Subject: Air cylinder for our transfer and clamping stations

We build assembly machines and need a double-acting pneumatic cylinder to clamp parts and shift tooling between two positions 25 mm apart. At 5 bar it must push with at least 550 N and pull with at least 450 N. We need 30,000 a year at a works cost below 15 euros each.

The supply is 5 to 8 bar, filtered to 40 micrometres. We test machines at 12 bar, and nothing may yield. The tooling weighs up to 10 kg, runs horizontally on its own guides and reaches 0.5 m/s. It must arrive at both ends without a knock. Fitters must be able to adjust this for lighter tooling under pressure, and no adjuster may come out.

Either end bolts to our plates, which have a 35 mm locating hole and M6 bolts on a 38 mm square. The bolts reach 14 mm past the plate and are tightened to 5 Nm. Our couplings are tapped M14 x 1.5, 15 mm deep, and must lock at any angle. Hoses have R1/4 taper fittings. Connections and adjustment must be reachable from one side.

The space is 60 mm square and 185 mm long, retracted, including the rod end. Mass must stay below 0.9 kg. The halls are dusty, at 5 to 50 °C, and we expect two million double strokes before new seals.

A later version will carry magnetic position switches and should share the main parts. Our switches are 2.9 mm thick and drop sideways into a 4.2 mm round groove with a 3 mm mouth.

The maker will be a medium-sized pneumatics firm with lathes, machining centres, grinding, honing, presses, welding and a test bench. Its suppliers offer forgings, castings in sand and metal moulds, sheet work, extrusions, plastic and rubber mouldings, sintered parts, cold-formed parts, plating, painting and catalogue components.

# The design

**Force, and what the bolt square allows**

At 5 bar a 32 mm bore pushes with 804 mm² x 0.5 = 402 N, which is too little. A 50 mm bore has ample force, but with a 2.5 mm wall its barrel reaches a radius of 27.5 mm. The M6 holes on the 38 mm square start at 26.9 - 3 = 23.9 mm. So the bore is 40 mm: 1,257 mm², or 628 N.

The M14 coupling thread must pass through the rod's guide and seal, so the rod has to be thicker than 14 mm. I take 16 mm, a catalogue size for both. It leaves 1,056 mm² for the return, or 528 N.

I rate the cylinder at 10 bar and proof it at 15, above the customer's 8 and 12. The rated push is then 1,257 N. At proof each cap carries 1,257 x 1.5 = 1,885 N.

**One set of screws for two jobs**

A round tube held by four tie rods would work, but the switch version would need brackets. An extruded barrel gives the screw channels and the switch grooves in one section, so I choose that.

The caps must be screwed to the barrel, and the customer's bolts need threads on the 38 mm square. Separate assembly screws outside that square would widen the caps to about 66 mm, over the 60 mm limit. Instead, each cap screw has a long head with its own M6 thread for the mounting bolt. Eight screws do both jobs and the caps stay 52 mm square.

Each screw takes 1,885 / 4 = 471 N at proof. Tightened to 7 Nm it clamps with about 7 / (0.2 x 0.006) = 5.8 kN. A mounting bolt at 5 Nm pulls with 4.2 kN, which leaves about 5.8 - 4.2 - 0.5 = 1.1 kN on the head's seat at proof. Scatter in friction can use that up, so the clamp at both torques has to be measured before release.

**Stopping 10 kg inside a 25 mm stroke**

Rubber buffers alone can't be adjusted. I use air cushions: a 20 mm spear on each side of the piston enters a seal in the cap and traps the exhaust, which then escapes past a needle.

At 8 bar the piston pushes with 1,005 N against a trapped area of 942 mm², so holding the drive alone takes 10.7 bar. The load's energy is 0.5 x 10 x 0.5² = 1.25 J. Shed over 5 mm it adds 2.7 bar; over 20.6 mm it adds 0.6 bar. I take the long cushion, with a mean of about 11.3 bar, to leave more room for the peak. The price is that only 4.4 mm of each stroke runs free.

The spear reaches 18 mm into the cap. A port placed beyond its tip would have its thread reach 18 + 5.75 + 6.6 = 30 mm, so each cap would need about 5 mm more than its 27 mm, which adds length and mass. So the port opens into the side of the spear's 22 mm recess.

**Letting air back in**

On the return stroke, supply air must reach the piston while the spear is still in its seal. The seal therefore floats: trapped air presses it on its seat, and supply air lifts it 0.5 mm. With the piston off its stop, the narrowest passage is about 0.5 x π x 22 = 35 mm². At 0.5 m/s the air passes it at 942 x 0.5 / 35 = 13 m/s.

A TPU buffer gasket clips over each cap's spigot. It seals the barrel end, stops the piston and limits the seal's lift with twelve studs. Gaps between the studs, and in the raised ring where the piston lands, let air through.

**A needle that stays in**

The needle has an M5 x 0.5 thread, an O-ring and a 30 degree cone over a 2 mm orifice. It travels 2 mm, or four turns. Its seat stops it inward. Outward, a steel ring screwed into the counterbore stops it. At 15 bar the air pushes it with 28.3 mm² x 1.5 = 42 N. A fitter's 2.5 mm key pushes far harder: the 1.2 Nm usual for an M3 screw gives 1.2 / (0.2 x 0.005) = 1.2 kN, more than the 1 kN or so that a toothed washer jammed in the bore would hold. The ring's M10 x 0.5 thread engages over 1.7 mm. With half of that length in shear, the casting carries 1,200 / (π x 10 x 1.7 / 2) = 45 N/mm², about half of what A380 yields at. Thread locker stops the needle from unscrewing the ring: at only 6 N/mm² over 53 mm² it holds 53 x 6 x 0.005 = 1.6 Nm, against the key's 1.2 Nm. The ring has two pin holes for its own driver, so the key can't turn it. Before release it is to be tested against the key's force. Both needles and both ports lie on one face.

**Piston and rod**

The piston body is 14 mm long: 55 mm of barrel, less 25 mm of stroke and 8 mm for the spigot and gasket at each end. Both spears are turned in one piece with it. The C45 rod sits 22 mm deep in the front spear and an M8 screw draws it tight. An O-ring on the rod closes the leak path along that screw. An empty groove under the guide ring is ready for the switch version's magnet.

The rod has M14 x 1.5 on its end, a thin lock nut and four spanner flats.

**Processes at 30,000 a year**

- **Caps:** milled from bar, about half or more of each blank would become chips, which doesn't suit a 15 euro cylinder. They are die-cast in A380, with draft and cored pockets, then turned, drilled, tapped, thread-milled for the needles' retaining rings and painted. Zinc would cast as well, but about 100 cm³ of caps would gain 0.4 kg and break the mass limit.
- **Barrel:** extruded 6063-T6, sawn, bored, tapped, honed and hard anodised for wear. The bore is honed to 40.05 mm to leave room for the coating.
- **Piston, rod, needles and their retaining rings:** turned from bar. The rod is ground, chromed and polished.
- **Cap screws and rod nut:** cold headed, which suits 240,000 screws a year.
- **Gaskets:** injection moulded.

**Bought parts**

These are the rod seal with wiper (against the dust), piston seal, cushion seals, O-rings, guide ring, oiled bronze bush and M8 screw. NBR and polyurethane suit 5 to 50 °C, so dearer rubbers aren't needed.

**Order of assembly**

1. Press the bush into the front cap and snap in the rod seal.
2. Lay in the cushion seals and clip on the gaskets.
3. Screw in the needles with their O-rings, then the retaining rings at 1 Nm with a little thread locker.
4. Put the O-ring on the rod, join rod and piston with the M8 screw at 15 Nm and thread locker, then fit the piston seal and guide ring.
5. Screw the barrel to the rear cap with thread locker, grease the bore and slide in the piston.
6. Pass the front cap over the rod, line up the ports and tighten crosswise with thread locker.
7. Run on the nut and test for leaks.

**Check against the brief**

- **Travel 25 mm:** met nominally, 55 - 16 - 14 = 25. Gasket compression under load is to be tested.
- **Force at 5 bar:** met if seal friction takes less than 78 N, which is still to be measured: 628 N out and 528 N back before it.
- **12 bar without yielding:** to be tested for the caps, whose screw seats are a weak spot. The barrel and screws hold 15 bar by calculation: hoop stress beside the switch grooves is 1.5 x 20 / 2.26 = 13 N/mm², and each screw takes 471 N against 5.8 kN of clamp.
- **Soft stop with 10 kg at 0.5 m/s:** to be tested. The mean pressure is worked out; the peak isn't, and must first be compared with the 15 bar proof.
- **Air filtered to 40 micrometres:** met at the needle as drawn, one turn open: its gap is 0.5 x sin 15° = 0.13 mm.
- **Adjustable, adjuster captive:** met by calculation. The needle has four turns, and the ring's thread and locker hold against the key's 1.2 kN and 1.2 Nm. The ring is still to be tested with the key.
- **Mounting:** met. The 34.8 mm bosses enter the 35 mm hole, and a bolt reaching 14 mm engages 10.5 mm of thread.
- **Coupling:** met. The thread is 27.5 mm long, and the coupling and nut take 15 + 8 = 23 mm.
- **Hoses, one-sided access:** met. The ports are Rp1/4.
- **Space:** met, 52 mm square of 60 and 164 mm long of 185.
- **Mass:** met, about 0.73 kg of 0.9 by volume.
- **Temperature, dust and two million double strokes:** to be tested.
- **Switch version:** shared parts and grooves met, with the same barrel and piston. Switching with a magnet fitted is to be tested.
- **Cost:** not costed; suppliers' quotes and machining times are needed before release. Cast caps, extruded channels, double-duty screws and catalogue seals serve it.

Weak spots that remain:

- The screw heads press on the cast caps with about 5,800 / 33 = 176 N/mm², above the 160 or so at which A380 yields in a plain tensile test, but below the 220 or more that handbooks allow under screw heads on such castings. A tightening test has to confirm it.
- Mounting bolts well above 5 Nm could turn the cap screws, so the mounting instructions must give 5 Nm as the limit.
- Fittings that seal on a face washer have no seat.
- Nothing stops the rod turning, and it must take no side load, so the tooling's guides have to do both jobs.

design.py (build123d, millimetres) builds the pieces and their assembly, and ends with product, the parts list, where each made piece names the folder of its shop programs. Its other words: bodies: what moves as one, the first standing still; joins: how the copies of a body hold; joints: a tree, each at 0 in the pose drawn; holds_by: the pair that keeps a setting, or hand, or load; flexible: thin and springy; stops: copies that meet at the end of a range; order: each copy with the way it comes from, and how far; show: about six seconds of the product at work; comes_out: pulls right out; part_of: the larger machine; yearly: how many are made in a year; spec: the ratings, loads, sizes and flows of such a product.

FILE: design.py
"""Double-acting air cylinder, 40 bore x 25 stroke, with an adjustable cushion at each end."""
from math import atan2, cos, degrees, pi, radians, sin, sqrt, tan

from build123d import *


BORE, STROKE = 40, 25
BOLT_SQUARE = 38  # mounting threads and bosses as ISO 15552 size 40; lengths and rod end to the JIS pattern
M6, M6_CORE, M8, M8_CORE = 6, 5, 8, 6.8
DRILL_CONE = tan(radians(31)) / 2  # length of a 118 degree point, in diameters
ROD_RING, ROD_CORD, ROD_GROOVE_W, ROD_GROOVE_D = 13.5, 1.5, 2, 13.6  # O-ring, squeezed 20 %
NEEDLE_RING, NEEDLE_CORD, NEEDLE_GROOVE_W, NEEDLE_GROOVE_D = 4.2, 1, 1.4, 4.4  # O-ring, squeezed 20 %

# Caps: z runs outward from the face that meets the barrel
CAP_W, CAP_T, CAP_R, CAP_EDGE = 52, 27, 2.5, 0.5
DRAFT, CORE_DRAFT = 1, 2
BOSS_D = 35 - 0.2  # 35 d11 once it is painted: it centres an ISO 15552 size 40 mounting
BOSS_H, NOSE_D, NOSE_H, BOSS_EDGE = 5, 31, 13, 0.4
REAR_BOSS_H, REAR_WALL = 4, 5
POCKET_W, HUB_D, PAD_R, PAD_FLARE, POCKET_R, RIB_W, RIB_DROP = 46, 36.5, 7, 60, 1.3, 5.5, 1.5
POCKET_DEPTH, PORT_POCKET_DEPTH, PORT_BOSS_D, FLOOR_R = 20, 13.5, 18, 0.5
SCREW_BORE_D = 10
SCREW_HOLE_D, SCREW_SEAT = 6.4, 4
PILOT_D, PILOT_H, PILOT_EDGE, SPIGOT_D, SPIGOT_H = BORE - 0.05, 3, 0.2, 37, 6
SNAP_D, SNAP_W = 36.2, 1.6  # groove in the spigot for the gasket's barb
CUSHION_SEAT_D, RECESS_D, RECESS_DEPTH = 29, 22, 19.5  # the recess is bored close to the spear, to back the cushion seal
WELL_D, WELL_CORNER = 20.2, 1.2  # the rear recess ends in a cast well
CUSHION_SEAL_D, CUSHION_SEAL_W, CUSHION_LIFT, CUSHION_EDGE = 28, 4.7, 0.5, 0.5
STUDS, STUD_L, STUD_W, STUD_H = 12, 2, 2.5, 0.8  # on the gasket: they stop the lifted seal, and air passes between them
CUSHION_FLOOR = STUD_H + CUSHION_LIFT + CUSHION_SEAL_W - SPIGOT_H
BUSH_D, BUSH_L, BUSH_LEAD, BUSH_EDGE = 20, 12, 0.8, 0.3  # ISO 2795 bush in an H7 seat
BUSH_PRESS, BUSH_SPARE = 0.04, 0.04  # sold r7 outside and E7 inside; pressed in on a sizing mandrel, it closes 0.03 to H7
MOUTH_D, MOUTH_LIP = 18, 1.5
ROD_SEAL_D, ROD_SEAL_W = 22, 5.5
PORT_X, PORT_Z = 4, CAP_T - 14
PORT_D, PORT_PITCH, PORT_CORE, PORT_THREAD, PORT_MOUTH = 13.16, 1.337, 11.5, 11, 13.8
PORT_DEPTH = 21

# Cushion valve: depths are measured from the port face
NEEDLE_X, NEEDLE_Z = -9, 6.5
RETAINER_M, RETAINER_PITCH, RETAINER_TAP_DEPTH, RETAINER_DEPTH, RETAINER_MOUTH = 10, 0.5, 2.4, 2.7, 10.5
NEEDLE_BORE, NEEDLE_BORE_DEPTH, NEEDLE_BORE_LEAD, NEEDLE_DRILL, NEEDLE_DRILL_DEPTH = 6, 7.5, 0.3, 5.8, 8
NEEDLE_M, NEEDLE_PITCH, NEEDLE_TAP_DEPTH, CHAMBER_DEPTH = 5, 0.5, 14.2, 15.1  # tapped well past the seated needle
CHAMBER_D = NEEDLE_M - NEEDLE_PITCH
ORIFICE_D, ORIFICE_DEPTH, BYPASS_D, BYPASS_R, BYPASS_X = 2, 22, 1.5, 14.2, -8
FLUTES, FLUTE_D, FLUTE_FLOOR = 10, 2.5, 3.5  # cast, on the bypass's circle
BYPASS_Y = -sqrt(BYPASS_R**2 - BYPASS_X**2)
SEAT_DEPTH = CHAMBER_DEPTH + (CHAMBER_D - ORIFICE_D) * DRILL_CONE
TURNS_IN, TURNS_OUT = 1, 3  # from the setting as drawn to the seat, and to the retainer

# Needle: z = 0 is the shoulder that meets the retainer, the point is toward -z
NEEDLE_D, STEM_D, STEM_H, KEY_AF = NEEDLE_BORE - 0.1, 4, 1, 2.5
NEEDLE_LAND, NEEDLE_RELIEF_D, NEEDLE_RELIEF, NEEDLE_THREAD_END = 0.6, 4.2, 1, 8.3
KEY_DEPTH, KEY_DRILL_DEPTH, CONE_D, TIP_D, CONE_ANGLE = 2.5, 3, 3, 1.4, 15
INNER_LAND_D = NEEDLE_DRILL - 0.2  # it clears the end of the reamed bore, so that the cone seats first
NEEDLE_HEAD = 2 * NEEDLE_LAND + NEEDLE_GROOVE_W
NEEDLE_SET = RETAINER_DEPTH + TURNS_OUT * NEEDLE_PITCH
NEEDLE_L = SEAT_DEPTH - NEEDLE_SET - TURNS_IN * NEEDLE_PITCH + (ORIFICE_D - TIP_D) / 2 / tan(radians(CONE_ANGLE))

# Retainer: a threaded ring; z = 0 is its foot, which sits on the counterbore's floor
RETAINER_T, RETAINER_HOLE, RETAINER_FOOT_D, RETAINER_FOOT = 2.5, 4.5, 9.3, 0.4
RETAINER_THREAD_END = RETAINER_FOOT + (RETAINER_M - RETAINER_FOOT_D) / 2
PIN_HOLE_D, PIN_HOLE_DEPTH, PIN_HOLE_R = 1.3, 1, 3.4  # for a two-pin driver

# Barrel
BARREL_L, TUBE_D, LOBE_D, LOBE_BLEND = 55, 45, 10, 1.5
HONED_D = BORE + 0.05  # 40 H9 once it is anodised
BARREL_THREAD, BORE_LEAD, LEAD_ANGLE = 18, 1, 30
# C-slots for the sensing type's switches: the drop-in kind, 2.9 thick, goes in by the mouth
SLOT_D, SLOT_MOUTH, SLOT_OUT, SLOT_PITCH, SLOT_LIP_R = 4.2, 3, 21.5, 23, 0.3

# Cap screw: z = 0 is under the head
HEAD_D, HEAD_SUNK, HEAD_EDGE, SOCKET_AF = 9.5, 0.5, 0.2, 6
HEAD_L = CAP_T - SCREW_SEAT - HEAD_SUNK
SOCKET_DEPTH, MOUNT_THREAD, MOUNT_DRILL = 3, 16, 17.5
SHANK_L, SHANK_BLANK_D, SHANK_NECK, SHANK_LEAD = 20, 5.35, 1.5, 0.6

# Buffer gasket: z = 0 lies on the spigot's end, the skirt is toward +z
BUFFER_T, BUFFER_HOLE, BUFFER_D, SKIRT_D, SKIRT_BAND, SKIRT_STRETCH = 2, 23, 38.8, 40.3, 0.9, 0.6
VENTS, VENT_W, BUMPER_D, BUMPER_W, BUMPER_H = 6, 3, 32, 2, 0.4
SKIRT_H, BARB_D, BARB_Z, BARB_LEAD = 2.2, 35.8, 1.5, 0.3  # the skirt ends short of the pilot, which leaves it room to swell

# Piston: z = 0 is the rear face of its body
PISTON_D, PISTON_EDGE = 39.4, 0.4
PISTON_L = BARREL_L - STROKE - 2 * (SPIGOT_H + BUFFER_T)
SPEAR_D, SPEAR_L, SPEAR_TIP_D, SPEAR_TAPER = 20, 26, 18.6, 3
BAND_Z, BAND_W, BAND_ROOT_D, BAND_D, BAND_PLAY, BAND_GAP = 1.5, 5.8, 37, BORE - 0.04, 0.1, 1.5
MAGNET_W, MAGNET_ROOT_D = 3, 28  # groove under the wear ring for the sensing type's magnet; this plain type has none
MAGNET_Z = BAND_Z + (BAND_W - MAGNET_W) / 2
SEAL_Z, SEAL_W, SEAL_ROOT_D, PISTON_SEAL_W = 8.8, 3.5, 32, 3.25
ROD_SEAT_Z, ROD_SEAT_LEAD, BOLT_SEAT_Z, BOLT_BORE_D, BOLT_HOLE_D, BOLT_L = 18, 0.8, 4, 14, 8.5, 30

# Rod: z = 0 is its inner end
ROD_D, ROD_OUT, ROD_EDGE = 16, 51, 0.4
ROD_GROUND_D = ROD_D - 0.08  # f8 once it is chromed
ROD_M, ROD_PITCH, ROD_END, TIP_EDGE = 14, 1.5, 30, 1  # M14 x 1.5
ROD_RELIEF_D, ROD_RELIEF = 13, 2.5  # the thread runs out on a plain shank at its pitch diameter
NECK_D, NECK_LEAD, FLATS_AF, FLATS_L, ROD_TURN = 15.2, 1.2, 14, 6, 10
ROD_RING_Z, ROD_TAP, ROD_DRILL = 4, 19, 23
NUT_AF, NUT_T, NUT_CHAMFER, NUT_SINK, NUT_BELOW_TIP, NUT_TURN = 19, 8, 30, 0.3, 12.5, -10

# Heights in the product, rod retracted
BARREL_AT = REAR_BOSS_H + CAP_T
FRONT_AT = BARREL_AT + BARREL_L
PISTON_AT = BARREL_AT + SPIGOT_H + BUFFER_T
ROD_AT = PISTON_AT + ROD_SEAT_Z
TIP_AT = FRONT_AT + CAP_T + ROD_OUT
ROD_L = TIP_AT - ROD_AT
ROD_SHOULDER = ROD_L - ROD_END
ROD_SEAL_Z = CAP_T + NOSE_H - MOUTH_LIP - ROD_SEAL_W

CORNERS = GridLocations(BOLT_SQUARE, BOLT_SQUARE, 2, 2).local_locations
UPRIGHT = (Align.CENTER, Align.CENTER, Align.MIN)


def lean(length, angle):
    return length * tan(radians(angle))


def turned(*points):
    """A solid of revolution about z, from (diameter, z) points."""
    with BuildPart() as solid:
        with BuildSketch(Plane.XZ):
            Polygon(*[(d / 2, z) for d, z in points], align=None)
        revolve(axis=Axis.Z)
    return solid.part


def drilled(*steps, point=DRILL_CONE):
    """A stepped blind hole toward -z, from (diameter, depth) steps; the last ends in the drill's point."""
    points, top = [(0, 0)], 0
    for d, depth in steps:
        points += [(d, -top), (d, -depth)]
        top = depth
    return turned(*points, (0, -top - d * point))


def groove(rim, root, z, width):
    return [(rim, z), (root, z), (root, z + width), (rim, z + width)]


def port_face(x, z):
    return Plane((x, -CAP_W / 2, z), x_dir=(1, 0, 0), z_dir=(0, -1, 0))


def cap_block(hand, stock=0):
    """The square body of both caps with its pockets; the casting has stock on both faces."""
    with BuildPart() as block:
        with Locations((0, 0, -stock)):
            Box(CAP_W, CAP_W, CAP_T + 2 * stock, align=UPRIGHT)
        sides = block.faces().filter_by(Axis.Z, reverse=True).sort_by(Axis.Y)
        draft(sides[1:], Plane.XY, DRAFT)  # a slide forms the port face, which stays square
        fillet([e for e in block.edges() if abs(e.tangent_at(0).Z) > 0.9], CAP_R)
        ends = block.faces().filter_by(Axis.Z)
        chamfer([e for face in ends for e in face.edges()], CAP_EDGE + stock)
        top = Plane.XY.offset(CAP_T + stock)
        with BuildSketch(top) as pockets:
            Rectangle(POCKET_W, POCKET_W)
            Circle(HUB_D / 2, mode=Mode.SUBTRACT)
            with BuildSketch(mode=Mode.PRIVATE) as pad:
                Polygon((0, 0), (PAD_R, -lean(PAD_R, PAD_FLARE)), (PAD_R, lean(PAD_R, PAD_FLARE)), align=None)
                offset(amount=PAD_R)
            with PolarLocations(BOLT_SQUARE / sqrt(2), 4, 45):
                add(pad.sketch, mode=Mode.SUBTRACT)
                Rectangle(CAP_W / 2, RIB_W, mode=Mode.SUBTRACT)
            fillet(pockets.vertices(), POCKET_R)
        with BuildPart(mode=Mode.PRIVATE) as port_boss:  # crosses the pocket on the port side
            with BuildSketch(port_face(hand * (PORT_X + CAP_W / 4), PORT_Z)):
                SlotCenterToCenter(CAP_W / 2, PORT_BOSS_D)
            extrude(amount=-CAP_W / 2)
        for pocket in pockets.faces():
            at_port = pocket.center().Y < -HUB_D / 4
            depth = PORT_POCKET_DEPTH if at_port else POCKET_DEPTH
            core = extrude(top * -pocket, amount=depth + stock, taper=CORE_DRAFT, mode=Mode.PRIVATE).solid()
            core = core.fillet(FLOOR_R, core.faces().sort_by(Axis.Z)[0].edges())
            add(core - port_boss.part if at_port else core, mode=Mode.SUBTRACT)
        inner, outer, slope = HUB_D, BOLT_SQUARE * sqrt(2) - 2 * PAD_R, 2 * lean(RIB_DROP + stock, 3 * CORE_DRAFT)
        add(turned((inner, CAP_T + stock), (inner + slope, CAP_T - RIB_DROP),
                   (outer - slope, CAP_T - RIB_DROP), (outer, CAP_T + stock)), mode=Mode.SUBTRACT)  # the ribs lie below the face
    return block.part


def flutes(hand):
    """They lead air past the cushion seal's rim and core out the thick ring behind it; the bypass starts in the first."""
    mouth = FLUTE_D + 2 * lean(SPIGOT_H + FLUTE_FLOOR, CORE_DRAFT)
    flute = turned((0, -SPIGOT_H), (mouth, -SPIGOT_H), (FLUTE_D, FLUTE_FLOOR), (0, FLUTE_FLOOR))
    return [place * flute for place in PolarLocations(BYPASS_R, FLUTES, degrees(atan2(BYPASS_Y, hand * BYPASS_X))).local_locations]


def boss(height):
    top = CAP_T + height
    return [(BOSS_D, CAP_T), (BOSS_D, top - BOSS_EDGE), (BOSS_D - 2 * BOSS_EDGE, top)]


RECESS = [(RECESS_D, CUSHION_FLOOR), (RECESS_D, RECESS_DEPTH)]  # takes a spear and leads to the port
WELL_DEPTH = CAP_T + REAR_BOSS_H - REAR_WALL
WELL = [(WELL_D + 2 * lean(WELL_DEPTH - WELL_CORNER - RECESS_DEPTH, CORE_DRAFT), RECESS_DEPTH),
        (WELL_D, WELL_DEPTH - WELL_CORNER), (WELL_D - 2 * WELL_CORNER, WELL_DEPTH)]
BUSH_END = RECESS_DEPTH + BUSH_L
BUSH_SEAT = [(BUSH_D + 2 * lean(BUSH_LEAD, LEAD_ANGLE), RECESS_DEPTH), (BUSH_D, RECESS_DEPTH + BUSH_LEAD), (BUSH_D, BUSH_END), (MOUTH_D, BUSH_END)]
SPIGOT = [(SPIGOT_D - 2 * BOSS_EDGE, -SPIGOT_H), (SPIGOT_D, BOSS_EDGE - SPIGOT_H), (SPIGOT_D, -PILOT_H),
          (PILOT_D - 2 * PILOT_EDGE, -PILOT_H), (PILOT_D, PILOT_EDGE - PILOT_H), (PILOT_D, 0)]
CUSHION_SEAT = [(CUSHION_SEAT_D + 2 * CUSHION_EDGE, -SPIGOT_H), (CUSHION_SEAT_D, CUSHION_EDGE - SPIGOT_H), (CUSHION_SEAT_D, CUSHION_FLOOR)]
NOSE = [(NOSE_D, CAP_T + BOSS_H), (NOSE_D, CAP_T + NOSE_H - BOSS_EDGE), (NOSE_D - 2 * BOSS_EDGE, CAP_T + NOSE_H)]
MOUTH = [(MOUTH_D, CAP_T + NOSE_H - BOSS_EDGE), (MOUTH_D + 2 * BOSS_EDGE, CAP_T + NOSE_H)]


def make_cap(hand, outside, inside):
    """hand is 1 in front and -1 behind, so that both ports lie on the same side."""
    with BuildPart() as cap:
        add(cap_block(hand))
        add(turned((0, -SPIGOT_H), *SPIGOT, (0, 0)))
        add(turned(*groove(PILOT_D, SNAP_D, -PILOT_H - SNAP_W, SNAP_W)), mode=Mode.SUBTRACT)
        add(turned((0, CAP_T), *outside, (0, outside[-1][1])))
        add(turned((0, -SPIGOT_H), *CUSHION_SEAT, *RECESS, *inside, (0, inside[-1][1])), mode=Mode.SUBTRACT)
        with Locations(*[Pos(0, 0, CAP_T) * corner for corner in CORNERS]):
            CounterBoreHole(SCREW_HOLE_D / 2, SCREW_BORE_D / 2, CAP_T - SCREW_SEAT)
        with Locations(port_face(hand * PORT_X, PORT_Z)):
            CounterSinkHole(PORT_D / 2, PORT_MOUTH / 2, PORT_THREAD, 90)
            add(drilled((PORT_CORE, PORT_DEPTH)), mode=Mode.SUBTRACT)
        with Locations(port_face(hand * NEEDLE_X, NEEDLE_Z)):
            CounterSinkHole(RETAINER_M / 2, RETAINER_MOUTH / 2, RETAINER_TAP_DEPTH, 90)
            add(drilled((RETAINER_M - RETAINER_PITCH, RETAINER_DEPTH), (NEEDLE_BORE, NEEDLE_BORE_DEPTH), (NEEDLE_DRILL, NEEDLE_DRILL_DEPTH),
                        (NEEDLE_M, NEEDLE_TAP_DEPTH), (CHAMBER_D, CHAMBER_DEPTH)), mode=Mode.SUBTRACT)
            add(drilled((ORIFICE_D, ORIFICE_DEPTH)), mode=Mode.SUBTRACT)
            add(drilled((NEEDLE_BORE + 2 * NEEDLE_BORE_LEAD, RETAINER_DEPTH), point=0.5), mode=Mode.SUBTRACT)  # lead-in for the O-ring
        with Locations((hand * BYPASS_X, BYPASS_Y, -SPIGOT_H)):  # trapped air comes to the needle this way
            Cylinder(BYPASS_D / 2, SPIGOT_H + NEEDLE_Z, align=UPRIGHT, mode=Mode.SUBTRACT)
        add(flutes(hand), mode=Mode.SUBTRACT)
    return cap.part


def make_front_cap():
    return make_cap(1, boss(BOSS_H) + NOSE, BUSH_SEAT + groove(MOUTH_D, ROD_SEAL_D, ROD_SEAL_Z, ROD_SEAL_W) + MOUTH)


def make_rear_cap():
    return make_cap(-1, boss(REAR_BOSS_H), WELL)


def barrel_section():
    """The extrusion's outline: a tube, four lobes, and switch slots on the two far sides."""
    side = (BOLT_SQUARE + LOBE_D) / 2
    with BuildSketch() as section:
        Circle(TUBE_D / 2)
        for angle in (45, -45):
            SlotCenterToCenter(BOLT_SQUARE * sqrt(2), LOBE_D, rotation=angle)
        with PolarLocations(side / 2, 2, 0, 180):
            Rectangle(side, BOLT_SQUARE)
        fillet([v for v in section.vertices() if abs(Vector(v).length - TUBE_D / 2) < 0.01], LOBE_BLEND)
        with PolarLocations(SLOT_OUT, 2, 0, 180), GridLocations(0, SLOT_PITCH, 1, 2):
            Circle(SLOT_D / 2, mode=Mode.SUBTRACT)
            Rectangle(SLOT_D, SLOT_MOUTH, align=(Align.MIN, Align.CENTER), mode=Mode.SUBTRACT)
        fillet([v for v in section.vertices() if max(v.X, v.Y) > side - 0.01 and abs(min(v.X, v.Y)) < SLOT_PITCH / 2 + SLOT_D], SLOT_LIP_R)
    return section.sketch


def make_barrel():
    mouth = HONED_D + 2 * lean(BORE_LEAD, LEAD_ANGLE)
    with BuildPart() as barrel:
        extrude(barrel_section(), amount=BARREL_L)
        add(turned((0, 0), (mouth, 0), (HONED_D, BORE_LEAD), (HONED_D, BARREL_L - BORE_LEAD), (mouth, BARREL_L), (0, BARREL_L)), mode=Mode.SUBTRACT)
        with Locations(*CORNERS):
            Hole(M6_CORE / 2)
            with Locations((0, 0, 0), (0, 0, BARREL_L - BARREL_THREAD)):
                Cylinder(M6 / 2, BARREL_THREAD, align=UPRIGHT, mode=Mode.SUBTRACT)
    return barrel.part


SCREW_HEAD = [(SHANK_BLANK_D, 0), (HEAD_D - 2 * HEAD_EDGE, 0), (HEAD_D, HEAD_EDGE), (HEAD_D, HEAD_L - HEAD_EDGE), (HEAD_D - 2 * HEAD_EDGE, HEAD_L)]


def make_cap_screw():
    """Holds a cap to the barrel; its head carries the M6 mounting thread."""
    with BuildPart() as screw:
        add(turned((0, -SHANK_L), (M6 - 2 * SHANK_LEAD, -SHANK_L), (M6, SHANK_LEAD - SHANK_L), (M6, -SHANK_NECK),
                   (SHANK_BLANK_D, -SHANK_NECK), *SCREW_HEAD, (0, HEAD_L)))
        with BuildSketch(Plane.XY.offset(HEAD_L)):
            RegularPolygon(SOCKET_AF / 2, 6, major_radius=False)
        extrude(amount=-SOCKET_DEPTH, mode=Mode.SUBTRACT)
        with Locations((0, 0, HEAD_L - SOCKET_DEPTH)):
            add(drilled((M6, MOUNT_THREAD - SOCKET_DEPTH), (M6_CORE, MOUNT_DRILL - SOCKET_DEPTH)), mode=Mode.SUBTRACT)
    return screw.part


def spear(root, way):
    """From the tapered tip to the piston's rim."""
    return [(SPEAR_TIP_D, root + way * SPEAR_L), (SPEAR_D, root + way * (SPEAR_L - SPEAR_TAPER)), (SPEAR_D, root),
            (PISTON_D - 2 * PISTON_EDGE, root), (PISTON_D, root - way * PISTON_EDGE)]


ROD_SEAT = [(ROD_D + 2 * lean(ROD_SEAT_LEAD, LEAD_ANGLE), PISTON_L + SPEAR_L), (ROD_D, PISTON_L + SPEAR_L - ROD_SEAT_LEAD), (ROD_D, ROD_SEAT_Z)]


def make_piston():
    with BuildPart() as piston:
        add(turned((0, -SPEAR_L), *spear(0, -1), *groove(PISTON_D, BAND_ROOT_D, BAND_Z, BAND_W), *groove(PISTON_D, SEAL_ROOT_D, SEAL_Z, SEAL_W),
                   *spear(PISTON_L, 1)[::-1], *ROD_SEAT, (0, ROD_SEAT_Z)))
        add(turned(*groove(PISTON_D, MAGNET_ROOT_D, MAGNET_Z, MAGNET_W)), mode=Mode.SUBTRACT)
        with Locations(Pos(0, 0, -SPEAR_L) * Rot(180, 0, 0)):
            CounterBoreHole(BOLT_HOLE_D / 2, BOLT_BORE_D / 2, SPEAR_L + BOLT_SEAT_Z)
    return piston.part


ROD_FOOT = [(ROD_GROUND_D - 2 * ROD_EDGE, 0), (ROD_GROUND_D, ROD_EDGE)]
ROD_NECK = [(ROD_GROUND_D, ROD_SHOULDER - FLATS_L - NECK_LEAD), (NECK_D, ROD_SHOULDER - FLATS_L),
            (NECK_D, ROD_SHOULDER - ROD_EDGE), (NECK_D - 2 * ROD_EDGE, ROD_SHOULDER)]
ROD_UNDERCUT = [(ROD_RELIEF_D, ROD_SHOULDER), (ROD_RELIEF_D, ROD_SHOULDER + ROD_RELIEF), (ROD_M, ROD_SHOULDER + ROD_RELIEF + (ROD_M - ROD_RELIEF_D) / 2)]
ROD_TIP = [(ROD_M, ROD_L - TIP_EDGE), (ROD_M - 2 * TIP_EDGE, ROD_L)]


def make_piston_rod():
    with BuildPart() as rod:
        add(turned((0, 0), *ROD_FOOT, *groove(ROD_GROUND_D, ROD_GROOVE_D, ROD_RING_Z, ROD_GROOVE_W), *ROD_NECK,
                   *ROD_UNDERCUT, *ROD_TIP, (0, ROD_L)))
        with BuildSketch(Plane.XY.offset(ROD_SHOULDER)):  # four spanner flats
            Circle(ROD_D)
            Rectangle(FLATS_AF, FLATS_AF, mode=Mode.SUBTRACT)
        extrude(amount=-FLATS_L, mode=Mode.SUBTRACT)
        with Locations(Rot(180, 0, 0)):
            add(drilled((M8, ROD_TAP), (M8_CORE, ROD_DRILL)), mode=Mode.SUBTRACT)
    return rod.part


NUT_CORNERS = NUT_AF / cos(pi / 6)
NUT_BEVEL = lean((NUT_CORNERS - NUT_AF) / 2, NUT_CHAMFER)
NUT_RIM = [(ROD_M + 2 * NUT_SINK, 0), (NUT_AF, 0), (NUT_CORNERS, NUT_BEVEL),
           (NUT_CORNERS, NUT_T - NUT_BEVEL), (NUT_AF, NUT_T), (ROD_M + 2 * NUT_SINK, NUT_T)]


def make_rod_nut():
    with BuildPart() as nut:
        with BuildSketch():
            RegularPolygon(NUT_AF / 2, 6, major_radius=False)
        extrude(amount=NUT_T)
        add(turned((ROD_M, NUT_SINK), *NUT_RIM, (ROD_M, NUT_T - NUT_SINK)), mode=Mode.INTERSECT)
    return nut.part


NEEDLE_POINT = [(TIP_D, -NEEDLE_L), (CONE_D, (CONE_D - TIP_D) / 2 / tan(radians(CONE_ANGLE)) - NEEDLE_L), (CONE_D, -NEEDLE_THREAD_END),
                (NEEDLE_RELIEF_D, -NEEDLE_THREAD_END), (NEEDLE_M, (NEEDLE_M - NEEDLE_RELIEF_D) / 2 - NEEDLE_THREAD_END)]


def make_cushion_needle():
    with BuildPart() as needle:
        add(turned((0, -NEEDLE_L), *NEEDLE_POINT, *groove(NEEDLE_M, NEEDLE_RELIEF_D, -NEEDLE_HEAD - NEEDLE_RELIEF, NEEDLE_RELIEF)[:3],
                   (INNER_LAND_D, -NEEDLE_HEAD), *groove(INNER_LAND_D, NEEDLE_GROOVE_D, NEEDLE_LAND - NEEDLE_HEAD, NEEDLE_GROOVE_W)[:3],
                   (NEEDLE_D, -NEEDLE_LAND), (NEEDLE_D, 0), (STEM_D, 0), (STEM_D, STEM_H), (0, STEM_H)))
        with BuildSketch(Plane.XY.offset(STEM_H)):
            RegularPolygon(KEY_AF / 2, 6, major_radius=False)
        extrude(amount=-KEY_DEPTH, mode=Mode.SUBTRACT)
        with Locations((0, 0, STEM_H - KEY_DEPTH)):
            add(drilled((KEY_AF, KEY_DRILL_DEPTH - KEY_DEPTH)), mode=Mode.SUBTRACT)
    return needle.part


def make_needle_retainer():
    """The needle's key passes through it but can't turn it."""
    with BuildPart() as retainer:
        add(turned((RETAINER_HOLE, 0), (RETAINER_FOOT_D, 0), (RETAINER_FOOT_D, RETAINER_FOOT), (RETAINER_M, RETAINER_THREAD_END),
                   (RETAINER_M, RETAINER_T), (RETAINER_HOLE, RETAINER_T)))
        with Locations((PIN_HOLE_R, 0, RETAINER_T), (-PIN_HOLE_R, 0, RETAINER_T)):
            add(drilled((PIN_HOLE_D, PIN_HOLE_DEPTH)), mode=Mode.SUBTRACT)
    return retainer.part


def make_buffer_gasket():
    """Seals the barrel's end and stops the piston. Its studs shut the cushion seal in; gaps in the bumper let air under the resting piston."""
    inner, face = SPIGOT_D - SKIRT_STRETCH, BUMPER_H - BUFFER_T
    bumper = [(BUMPER_D - BUMPER_W, face), (BUMPER_D - BUMPER_W, -BUFFER_T), (BUMPER_D + BUMPER_W, -BUFFER_T), (BUMPER_D + BUMPER_W, face)]
    barb = [(inner, SKIRT_H), (BARB_D, SKIRT_H - BARB_LEAD), (BARB_D, BARB_Z), (inner, BARB_Z)]
    with BuildPart() as gasket:
        add(turned((BUFFER_HOLE, face), *bumper, (BUFFER_D, face), (SKIRT_D, SKIRT_H - SKIRT_BAND), (SKIRT_D, SKIRT_H), *barb, (inner, 0), (BUFFER_HOLE, 0)))
        with BuildSketch(Plane.XY.offset(face)):
            with PolarLocations(BUMPER_D / 2, VENTS):
                Rectangle(2 * BUMPER_W, VENT_W)
        extrude(amount=-BUMPER_H, mode=Mode.SUBTRACT)
        with PolarLocations((CUSHION_SEAL_D - STUD_L) / 2, STUDS):
            Box(STUD_L, STUD_W, STUD_H, align=UPRIGHT)
    return gasket.part


# Bought parts. Seals are drawn free, so that their lips stand into what they seal
def make_o_ring(bore, cord):
    with BuildPart() as ring:
        Torus((bore + cord) / 2, cord / 2)
    return ring.part


def make_rod_seal():
    """U-cup toward the air, wiper lip toward the mouth."""
    w, lip, heel = ROD_SEAL_W, ROD_D - 0.7, ROD_D + 0.4
    return turned((lip, 0.8), (ROD_D + 1.2, 0.3), ((ROD_D + ROD_SEAL_D) / 2, 2.4), (ROD_SEAL_D - 1.2, 0.3), (ROD_SEAL_D + 0.4, 0.6), (ROD_SEAL_D, 3),
                  (ROD_SEAL_D, w), (MOUTH_D - 0.2, w), (ROD_D + 1, w + MOUTH_LIP), (ROD_D - 0.4, w + MOUTH_LIP), (heel, w - 0.5), (heel, 3))


def make_piston_seal():
    """A narrow two-way ring with a waist."""
    root, crown, waist, w = SEAL_ROOT_D - 0.4, BORE + 0.8, (SEAL_ROOT_D + BORE) / 2, PISTON_SEAL_W / 2
    half = [(root, 0.6), (root + 1.6, w), (waist - 1.6, w), (waist, w - 0.9), (waist + 1.6, w), (crown - 1.8, w), (crown, 0.5)]
    return turned(*half, *[(d, -z) for d, z in half[::-1]])


def make_cushion_seal():
    """Floats in its seat: trapped air presses it on the floor, supply air lifts it and passes round it."""
    w = CUSHION_SEAL_W
    return turned((SPEAR_D + 1, 0), (CUSHION_SEAL_D, 0), (CUSHION_SEAL_D, -w), (SPEAR_D + 1.4, -w), (SPEAR_D - 1, 1.2 - w), (SPEAR_D - 1, 1.8 - w))


def make_wear_ring():
    with BuildPart() as ring:
        Cylinder(BAND_D / 2, BAND_W - 2 * BAND_PLAY)
        Hole(BAND_ROOT_D / 2)
        with Locations((BORE / 2, 0)):
            Box(BAND_W, BAND_GAP, 2 * BAND_W, rotation=(30, 0, 0), mode=Mode.SUBTRACT)
    return ring.part


def make_rod_bush():
    with BuildPart() as bush:
        Cylinder((BUSH_D + BUSH_PRESS) / 2, BUSH_L, align=UPRIGHT)
        Hole((ROD_D + BUSH_SPARE) / 2)
        chamfer(bush.edges().filter_by(GeomType.CIRCLE), BUSH_EDGE)
    return bush.part


def make_piston_screw():
    head_d, head_h, key = 13, 8, 6
    with BuildPart() as screw:
        add(turned((0, -BOLT_L), (M8_CORE, -BOLT_L), (M8, 0.6 - BOLT_L), (M8, 0), (head_d, 0), (head_d, head_h - 0.8), (head_d - 1.4, head_h), (0, head_h)))
        with BuildSketch(Plane.XY.offset(head_h)):
            RegularPolygon(key / 2, 6, major_radius=False)
        extrude(amount=-4.4, mode=Mode.SUBTRACT)
    return screw.part


FRONT = Pos(0, 0, FRONT_AT)
REAR = Pos(0, 0, BARREL_AT) * Rot(0, 180, 0)
ENDS = (FRONT, REAR)
VALVE_HEIGHTS = (FRONT_AT + NEEDLE_Z, BARREL_AT - NEEDLE_Z)
VALVES = [Location(port_face(NEEDLE_X, z)) for z in VALVE_HEIGHTS]

if __name__ == "__main__":
    cap_screw, gasket, cushion_seal = make_cap_screw(), make_buffer_gasket(), make_cushion_seal()
    needle, retainer, needle_ring = make_cushion_needle(), make_needle_retainer(), make_o_ring(NEEDLE_RING, NEEDLE_CORD)
    assembly = Compound(children=[
        FRONT * make_front_cap(),  # Front cap-1
        REAR * make_rear_cap(),  # Rear cap-1
        Pos(0, 0, BARREL_AT) * make_barrel(),  # Barrel-1
        *[end * Pos(0, 0, SCREW_SEAT) * corner * cap_screw for end in ENDS for corner in CORNERS],  # Cap screw
        *[end * Pos(0, 0, -SPIGOT_H) * gasket for end in ENDS],  # Buffer gasket
        *[end * Pos(0, 0, CUSHION_FLOOR) * cushion_seal for end in ENDS],  # Cushion seal
        *[valve * Pos(0, 0, -NEEDLE_SET) * needle for valve in VALVES],  # Cushion needle
        *[valve * Pos(0, 0, -NEEDLE_SET - NEEDLE_HEAD / 2) * needle_ring for valve in VALVES],  # Needle O-ring
        *[valve * Pos(0, 0, -RETAINER_DEPTH) * retainer for valve in VALVES],  # Needle retainer
        FRONT * Pos(0, 0, RECESS_DEPTH) * make_rod_bush(),  # Rod bush-1
        FRONT * Pos(0, 0, ROD_SEAL_Z) * make_rod_seal(),  # Rod seal-1
        Pos(0, 0, PISTON_AT) * make_piston(),  # Piston-1
        Pos(0, 0, PISTON_AT + SEAL_Z + SEAL_W / 2) * make_piston_seal(),  # Piston seal-1
        Pos(0, 0, PISTON_AT + BAND_Z + BAND_W / 2) * make_wear_ring(),  # Wear ring-1
        Pos(0, 0, PISTON_AT + BOLT_SEAT_Z) * Rot(180, 0, 0) * make_piston_screw(),  # Piston screw-1
        Pos(0, 0, ROD_AT) * Rot(0, 0, ROD_TURN) * make_piston_rod(),  # Piston rod-1
        Pos(0, 0, ROD_AT + ROD_RING_Z + ROD_GROOVE_W / 2) * make_o_ring(ROD_RING, ROD_CORD),  # Rod O-ring-1
        Pos(0, 0, TIP_AT - NUT_BELOW_TIP - NUT_T) * Rot(0, 0, NUT_TURN) * make_rod_nut(),  # Rod nut-1
    ])


def thread(male, d, pitch, start, end):
    return {"male": male, "d": d, "pitch": pitch, "from": start, "to": end}


def needle_thread(hand):
    return thread(False, NEEDLE_M, NEEDLE_PITCH, *[[hand * NEEDLE_X, depth - CAP_W / 2, NEEDLE_Z] for depth in (NEEDLE_DRILL_DEPTH, NEEDLE_TAP_DEPTH)])


def retainer_thread(hand):
    return thread(False, RETAINER_M, RETAINER_PITCH, *[[hand * NEEDLE_X, depth - CAP_W / 2, NEEDLE_Z] for depth in (0, RETAINER_TAP_DEPTH)])


def port_thread(hand):
    return thread(False, PORT_D, PORT_PITCH, *[[hand * PORT_X, depth - CAP_W / 2, PORT_Z] for depth in (0, PORT_THREAD)])


def put(names, way=None, travel=0):
    return {"put": [names] if isinstance(names, str) else names, **({"from": way, "travel": travel} if way else {})}


def cap_steps(n, inward):
    """Cushion seal, gasket and needle valve of one cap."""
    return [put(f"Cushion seal-{n}", inward, 15), put(f"Buffer gasket-{n}", inward, 15),
            {"group": f"needle {n}", "steps": [put(f"Cushion needle-{n}"), put(f"Needle O-ring-{n}", OUT, 8)]},
            put(f"@needle {n}", OUT, 20), put(f"Needle retainer-{n}", OUT, 8)]


def air(end, place, hand, far):
    """Port and chamber are open to each other with the piston far away; once its spear is in the seal, only past the needle."""
    port, chamber = [list((place * Pos(*p)).position) for p in ((hand * PORT_X, 2 - CAP_W / 2, PORT_Z), (BYPASS_R, 0, -2 * SPIGOT_H))]
    setting = [{"rod.slide": STROKE / 2, f"{end} cushion": 360 * turns} for turns in (TURNS_OUT, -TURNS_IN)]
    return [{"of": "air", "bar": WORKING_BAR, "in": port, "out": chamber, "open": {"rod.slide": far}},
            {"of": "air", "bar": WORKING_BAR, "in": chamber, "out": port, "open": setting[0], "shut": setting[1]}]


UP, DOWN, OUT = [0, 0, 1], [0, 0, -1], [0, -1, 0]
NUT_DOWN, NUT_OFF = [360 * (NUT_BELOW_TIP + NUT_T - end) / ROD_PITCH for end in (ROD_END - ROD_RELIEF - ROD_PITCH, 0)]  # from the thread's run-out, which stops it, to the tip
WORKING_BAR, PROOF_BAR = 10, 15
PUSH = round(WORKING_BAR / 10 * pi / 4 * BORE**2)  # the seals' friction is left out

product = {
    "name": "Double-acting pneumatic cylinder 40 x 25",
    "yearly": 30000,
    "part_of": "pneumatic machine",
    "pieces": {
        "Front cap": {"folder": "front_cap", "material": "aluminium A380", "finish": "#c9c7c2 paint", "threads": [needle_thread(1), retainer_thread(1), port_thread(1)]},
        "Rear cap": {"folder": "rear_cap", "material": "aluminium A380", "finish": "#c9c7c2 paint", "threads": [needle_thread(-1), retainer_thread(-1), port_thread(-1)]},
        "Barrel": {"folder": "barrel", "material": "aluminium 6063-T6", "finish": "anodised aluminium",
                   "threads": [thread(False, M6, 1, [c.position.X, c.position.Y, z], [c.position.X, c.position.Y, z + BARREL_THREAD])
                               for c in CORNERS for z in (0, BARREL_L - BARREL_THREAD)]},
        "Cap screw": {"folder": "cap_screw", "material": "bolt steel 23MnB4", "finish": "zinc steel",
                      "threads": [thread(True, M6, 1, [0, 0, -SHANK_NECK], [0, 0, -SHANK_L]),
                                  thread(False, M6, 1, [0, 0, HEAD_L - SOCKET_DEPTH], [0, 0, HEAD_L - MOUNT_THREAD])]},
        "Piston": {"folder": "piston", "material": "aluminium 6061-T6", "finish": "aluminium"},
        "Piston rod": {"folder": "piston_rod", "material": "steel C45", "finish": "chrome",
                       "threads": [thread(True, ROD_M, ROD_PITCH, [0, 0, ROD_L], [0, 0, ROD_SHOULDER + ROD_RELIEF]),
                                   thread(False, M8, 1.25, [0, 0, 0], [0, 0, ROD_TAP])]},
        "Rod nut": {"folder": "rod_nut", "material": "cold-heading steel C10C", "finish": "zinc steel",
                    "threads": [thread(False, ROD_M, ROD_PITCH, [0, 0, 0], [0, 0, NUT_T])]},
        "Cushion needle": {"folder": "cushion_needle", "material": "brass C360", "finish": "blackened brass",
                           "threads": [thread(True, NEEDLE_M, NEEDLE_PITCH, [0, 0, -NEEDLE_HEAD - NEEDLE_RELIEF], [0, 0, -NEEDLE_THREAD_END])]},
        "Needle retainer": {"folder": "needle_retainer", "material": "steel C45", "finish": "blackened steel",
                            "threads": [thread(True, RETAINER_M, RETAINER_PITCH, [0, 0, RETAINER_T], [0, 0, RETAINER_THREAD_END])]},
        "Buffer gasket": {"folder": "buffer_gasket", "material": "TPU", "finish": "#2f7f86 plastic"},
        "Rod seal": {"bought": "polyurethane rod seal with wiper 16 x 22 x 5.5", "material": "rubber PU", "finish": "black rubber", "grams": 1},
        "Piston seal": {"bought": "NBR two-way piston seal 40 x 32 x 3.25", "material": "rubber NBR", "finish": "black rubber", "grams": 2},
        "Cushion seal": {"bought": "NBR floating cushion seal 20 x 28 x 4.7", "material": "rubber NBR", "finish": "black rubber", "grams": 1},
        "Wear ring": {"bought": "split piston guide ring 40 x 37 x 5.6", "material": "acetal (POM)", "finish": "white plastic", "grams": 1.5, "flexible": True},
        "Rod bush": {"bought": "oiled sintered bronze bush 16 E7 x 20 r7 x 12", "material": "sintered bronze", "finish": "bronze", "grams": 9},
        "Piston screw": {"bought": f"ISO4762 M8x{BOLT_L}"},
        "Rod O-ring": {"bought": f"ORING {ROD_RING}x{ROD_CORD}", "material": "rubber NBR"},
        "Needle O-ring": {"bought": f"ORING {NEEDLE_RING}x{NEEDLE_CORD}", "material": "rubber NBR"},
    },
    "bodies": {
        "body": ["Barrel-1"],
        "piston": ["Piston-1", "Piston rod-1", "Piston screw-1", "Rod O-ring-1", "Piston seal-1", "Wear ring-1"],
        "nut": ["Rod nut-1"],
        "front needle": ["Cushion needle-1", "Needle O-ring-1"],
        "rear needle": ["Cushion needle-2", "Needle O-ring-2"],
    },
    "joins": [["Rod bush-1", "Front cap-1", "press"], ["Rod seal-1", "Front cap-1", "snap"], ["Wear ring-1", "Piston-1", "snap"],
              ["Needle retainer-1", "Front cap-1", "glue"], ["Needle retainer-2", "Rear cap-1", "glue"],
              ["Buffer gasket-1", "Front cap-1", "snap"], ["Buffer gasket-2", "Rear cap-1", "snap"],
              ["Piston screw-1", "Piston rod-1", "glue"]],  # thread locker, tightened to 15 Nm; the cap screws, at 7 Nm, and the retainers, at 1 Nm, have it too
    "joints": [
        # Air holds the rod in use; seal friction holds only its own weight
        {"name": "rod", "type": "turn-slide", "on": "body", "moves": "piston", "at": [0, 0, PISTON_AT], "axis": UP, "range": [0, STROKE],
         "holds_by": ["Piston seal-1", "Barrel-1"]},
        {"name": "jam nut", "type": "screw", "on": "piston", "moves": "nut", "at": [0, 0, TIP_AT], "axis": UP, "pitch": ROD_PITCH,
         "range": [NUT_DOWN, NUT_OFF], "comes_out": True},
        *[{"name": f"{end} cushion", "type": "screw", "on": "body", "moves": f"{end} needle", "at": [NEEDLE_X, -CAP_W / 2, z], "axis": OUT,
           "pitch": NEEDLE_PITCH, "range": [-360 * TURNS_IN, 360 * TURNS_OUT], "holds_by": [f"Needle O-ring-{n}", f"{end.title()} cap-1"]}
          for n, end, z in zip((1, 2), ("front", "rear"), VALVE_HEIGHTS)],
    ],
    "stops": [
        {"joint": "rod.slide", "at": 0, "between": ["Piston-1", "Buffer gasket-2"]},
        {"joint": "rod.slide", "at": STROKE, "between": ["Piston-1", "Buffer gasket-1"]},
        {"joint": "front cushion", "at": -360 * TURNS_IN, "between": ["Cushion needle-1", "Front cap-1"]},
        {"joint": "front cushion", "at": 360 * TURNS_OUT, "between": ["Cushion needle-1", "Needle retainer-1"]},
        {"joint": "rear cushion", "at": -360 * TURNS_IN, "between": ["Cushion needle-2", "Rear cap-1"]},
        {"joint": "rear cushion", "at": 360 * TURNS_OUT, "between": ["Cushion needle-2", "Needle retainer-2"]},
    ],
    "order": [
        put("Rear cap-1"), *cap_steps(2, UP),
        put("Barrel-1", UP, 15),
        put([f"Cap screw-{n}" for n in range(5, 9)], DOWN, 50),
        {"group": "piston", "steps": [
            put("Piston rod-1"), put("Rod O-ring-1", DOWN, 10), put("Piston-1", DOWN, 30), put("Piston screw-1", DOWN, 65),
            put("Piston seal-1", DOWN, 45), put("Wear ring-1", DOWN, 40)]},
        put("@piston", UP, 80),
        {"group": "front end", "steps": [put("Front cap-1"), put("Rod bush-1", DOWN, 45), put("Rod seal-1", UP, 15), *cap_steps(1, DOWN)]},
        put("@front end", UP, 90),
        put([f"Cap screw-{n}" for n in range(1, 5)], UP, 50),
        put("Rod nut-1", UP, 25),
    ],
    "show": [{"move": {"rod.slide": STROKE}, "seconds": 1}, {"move": {"rod.slide": 0}, "seconds": 1},
             {"move": {"front cushion": -180, "rear cushion": -180}, "seconds": 1},
             {"move": {"rod.slide": STROKE}, "seconds": 1.6}, {"move": {"rod.slide": 0}, "seconds": 1.6}],
    "spec": {
        "size": [CAP_W, CAP_W, TIP_AT],
        # Both ends have the ISO 15552 hole square and boss, but the rod's thread and shoulder follow JIS, so the front is no ISO face
        "mates": [["Front cap-1", "Rp1/4 port"], ["Rear cap-1", "Rp1/4 port"], ["Rear cap-1", "ISO cylinder 40"], ["Front cap-1", "holes 38"], ["Piston rod-1", "M14x1.5"]],
        "work": [{"drive": "rod.slide", "by": "fluid", "out": "rod.slide", "travel": STROKE, "newtons": PUSH, "rated": PUSH}],
        "flows": [*air("front", FRONT, 1, 0), *air("rear", REAR, -1, STROKE)],
        "loads": [{"in": copy, "bar": PROOF_BAR} for copy in ("Barrel-1", "Front cap-1", "Rear cap-1")] + [{"joint": "rod.slide", "newtons": PUSH}],
    },
}
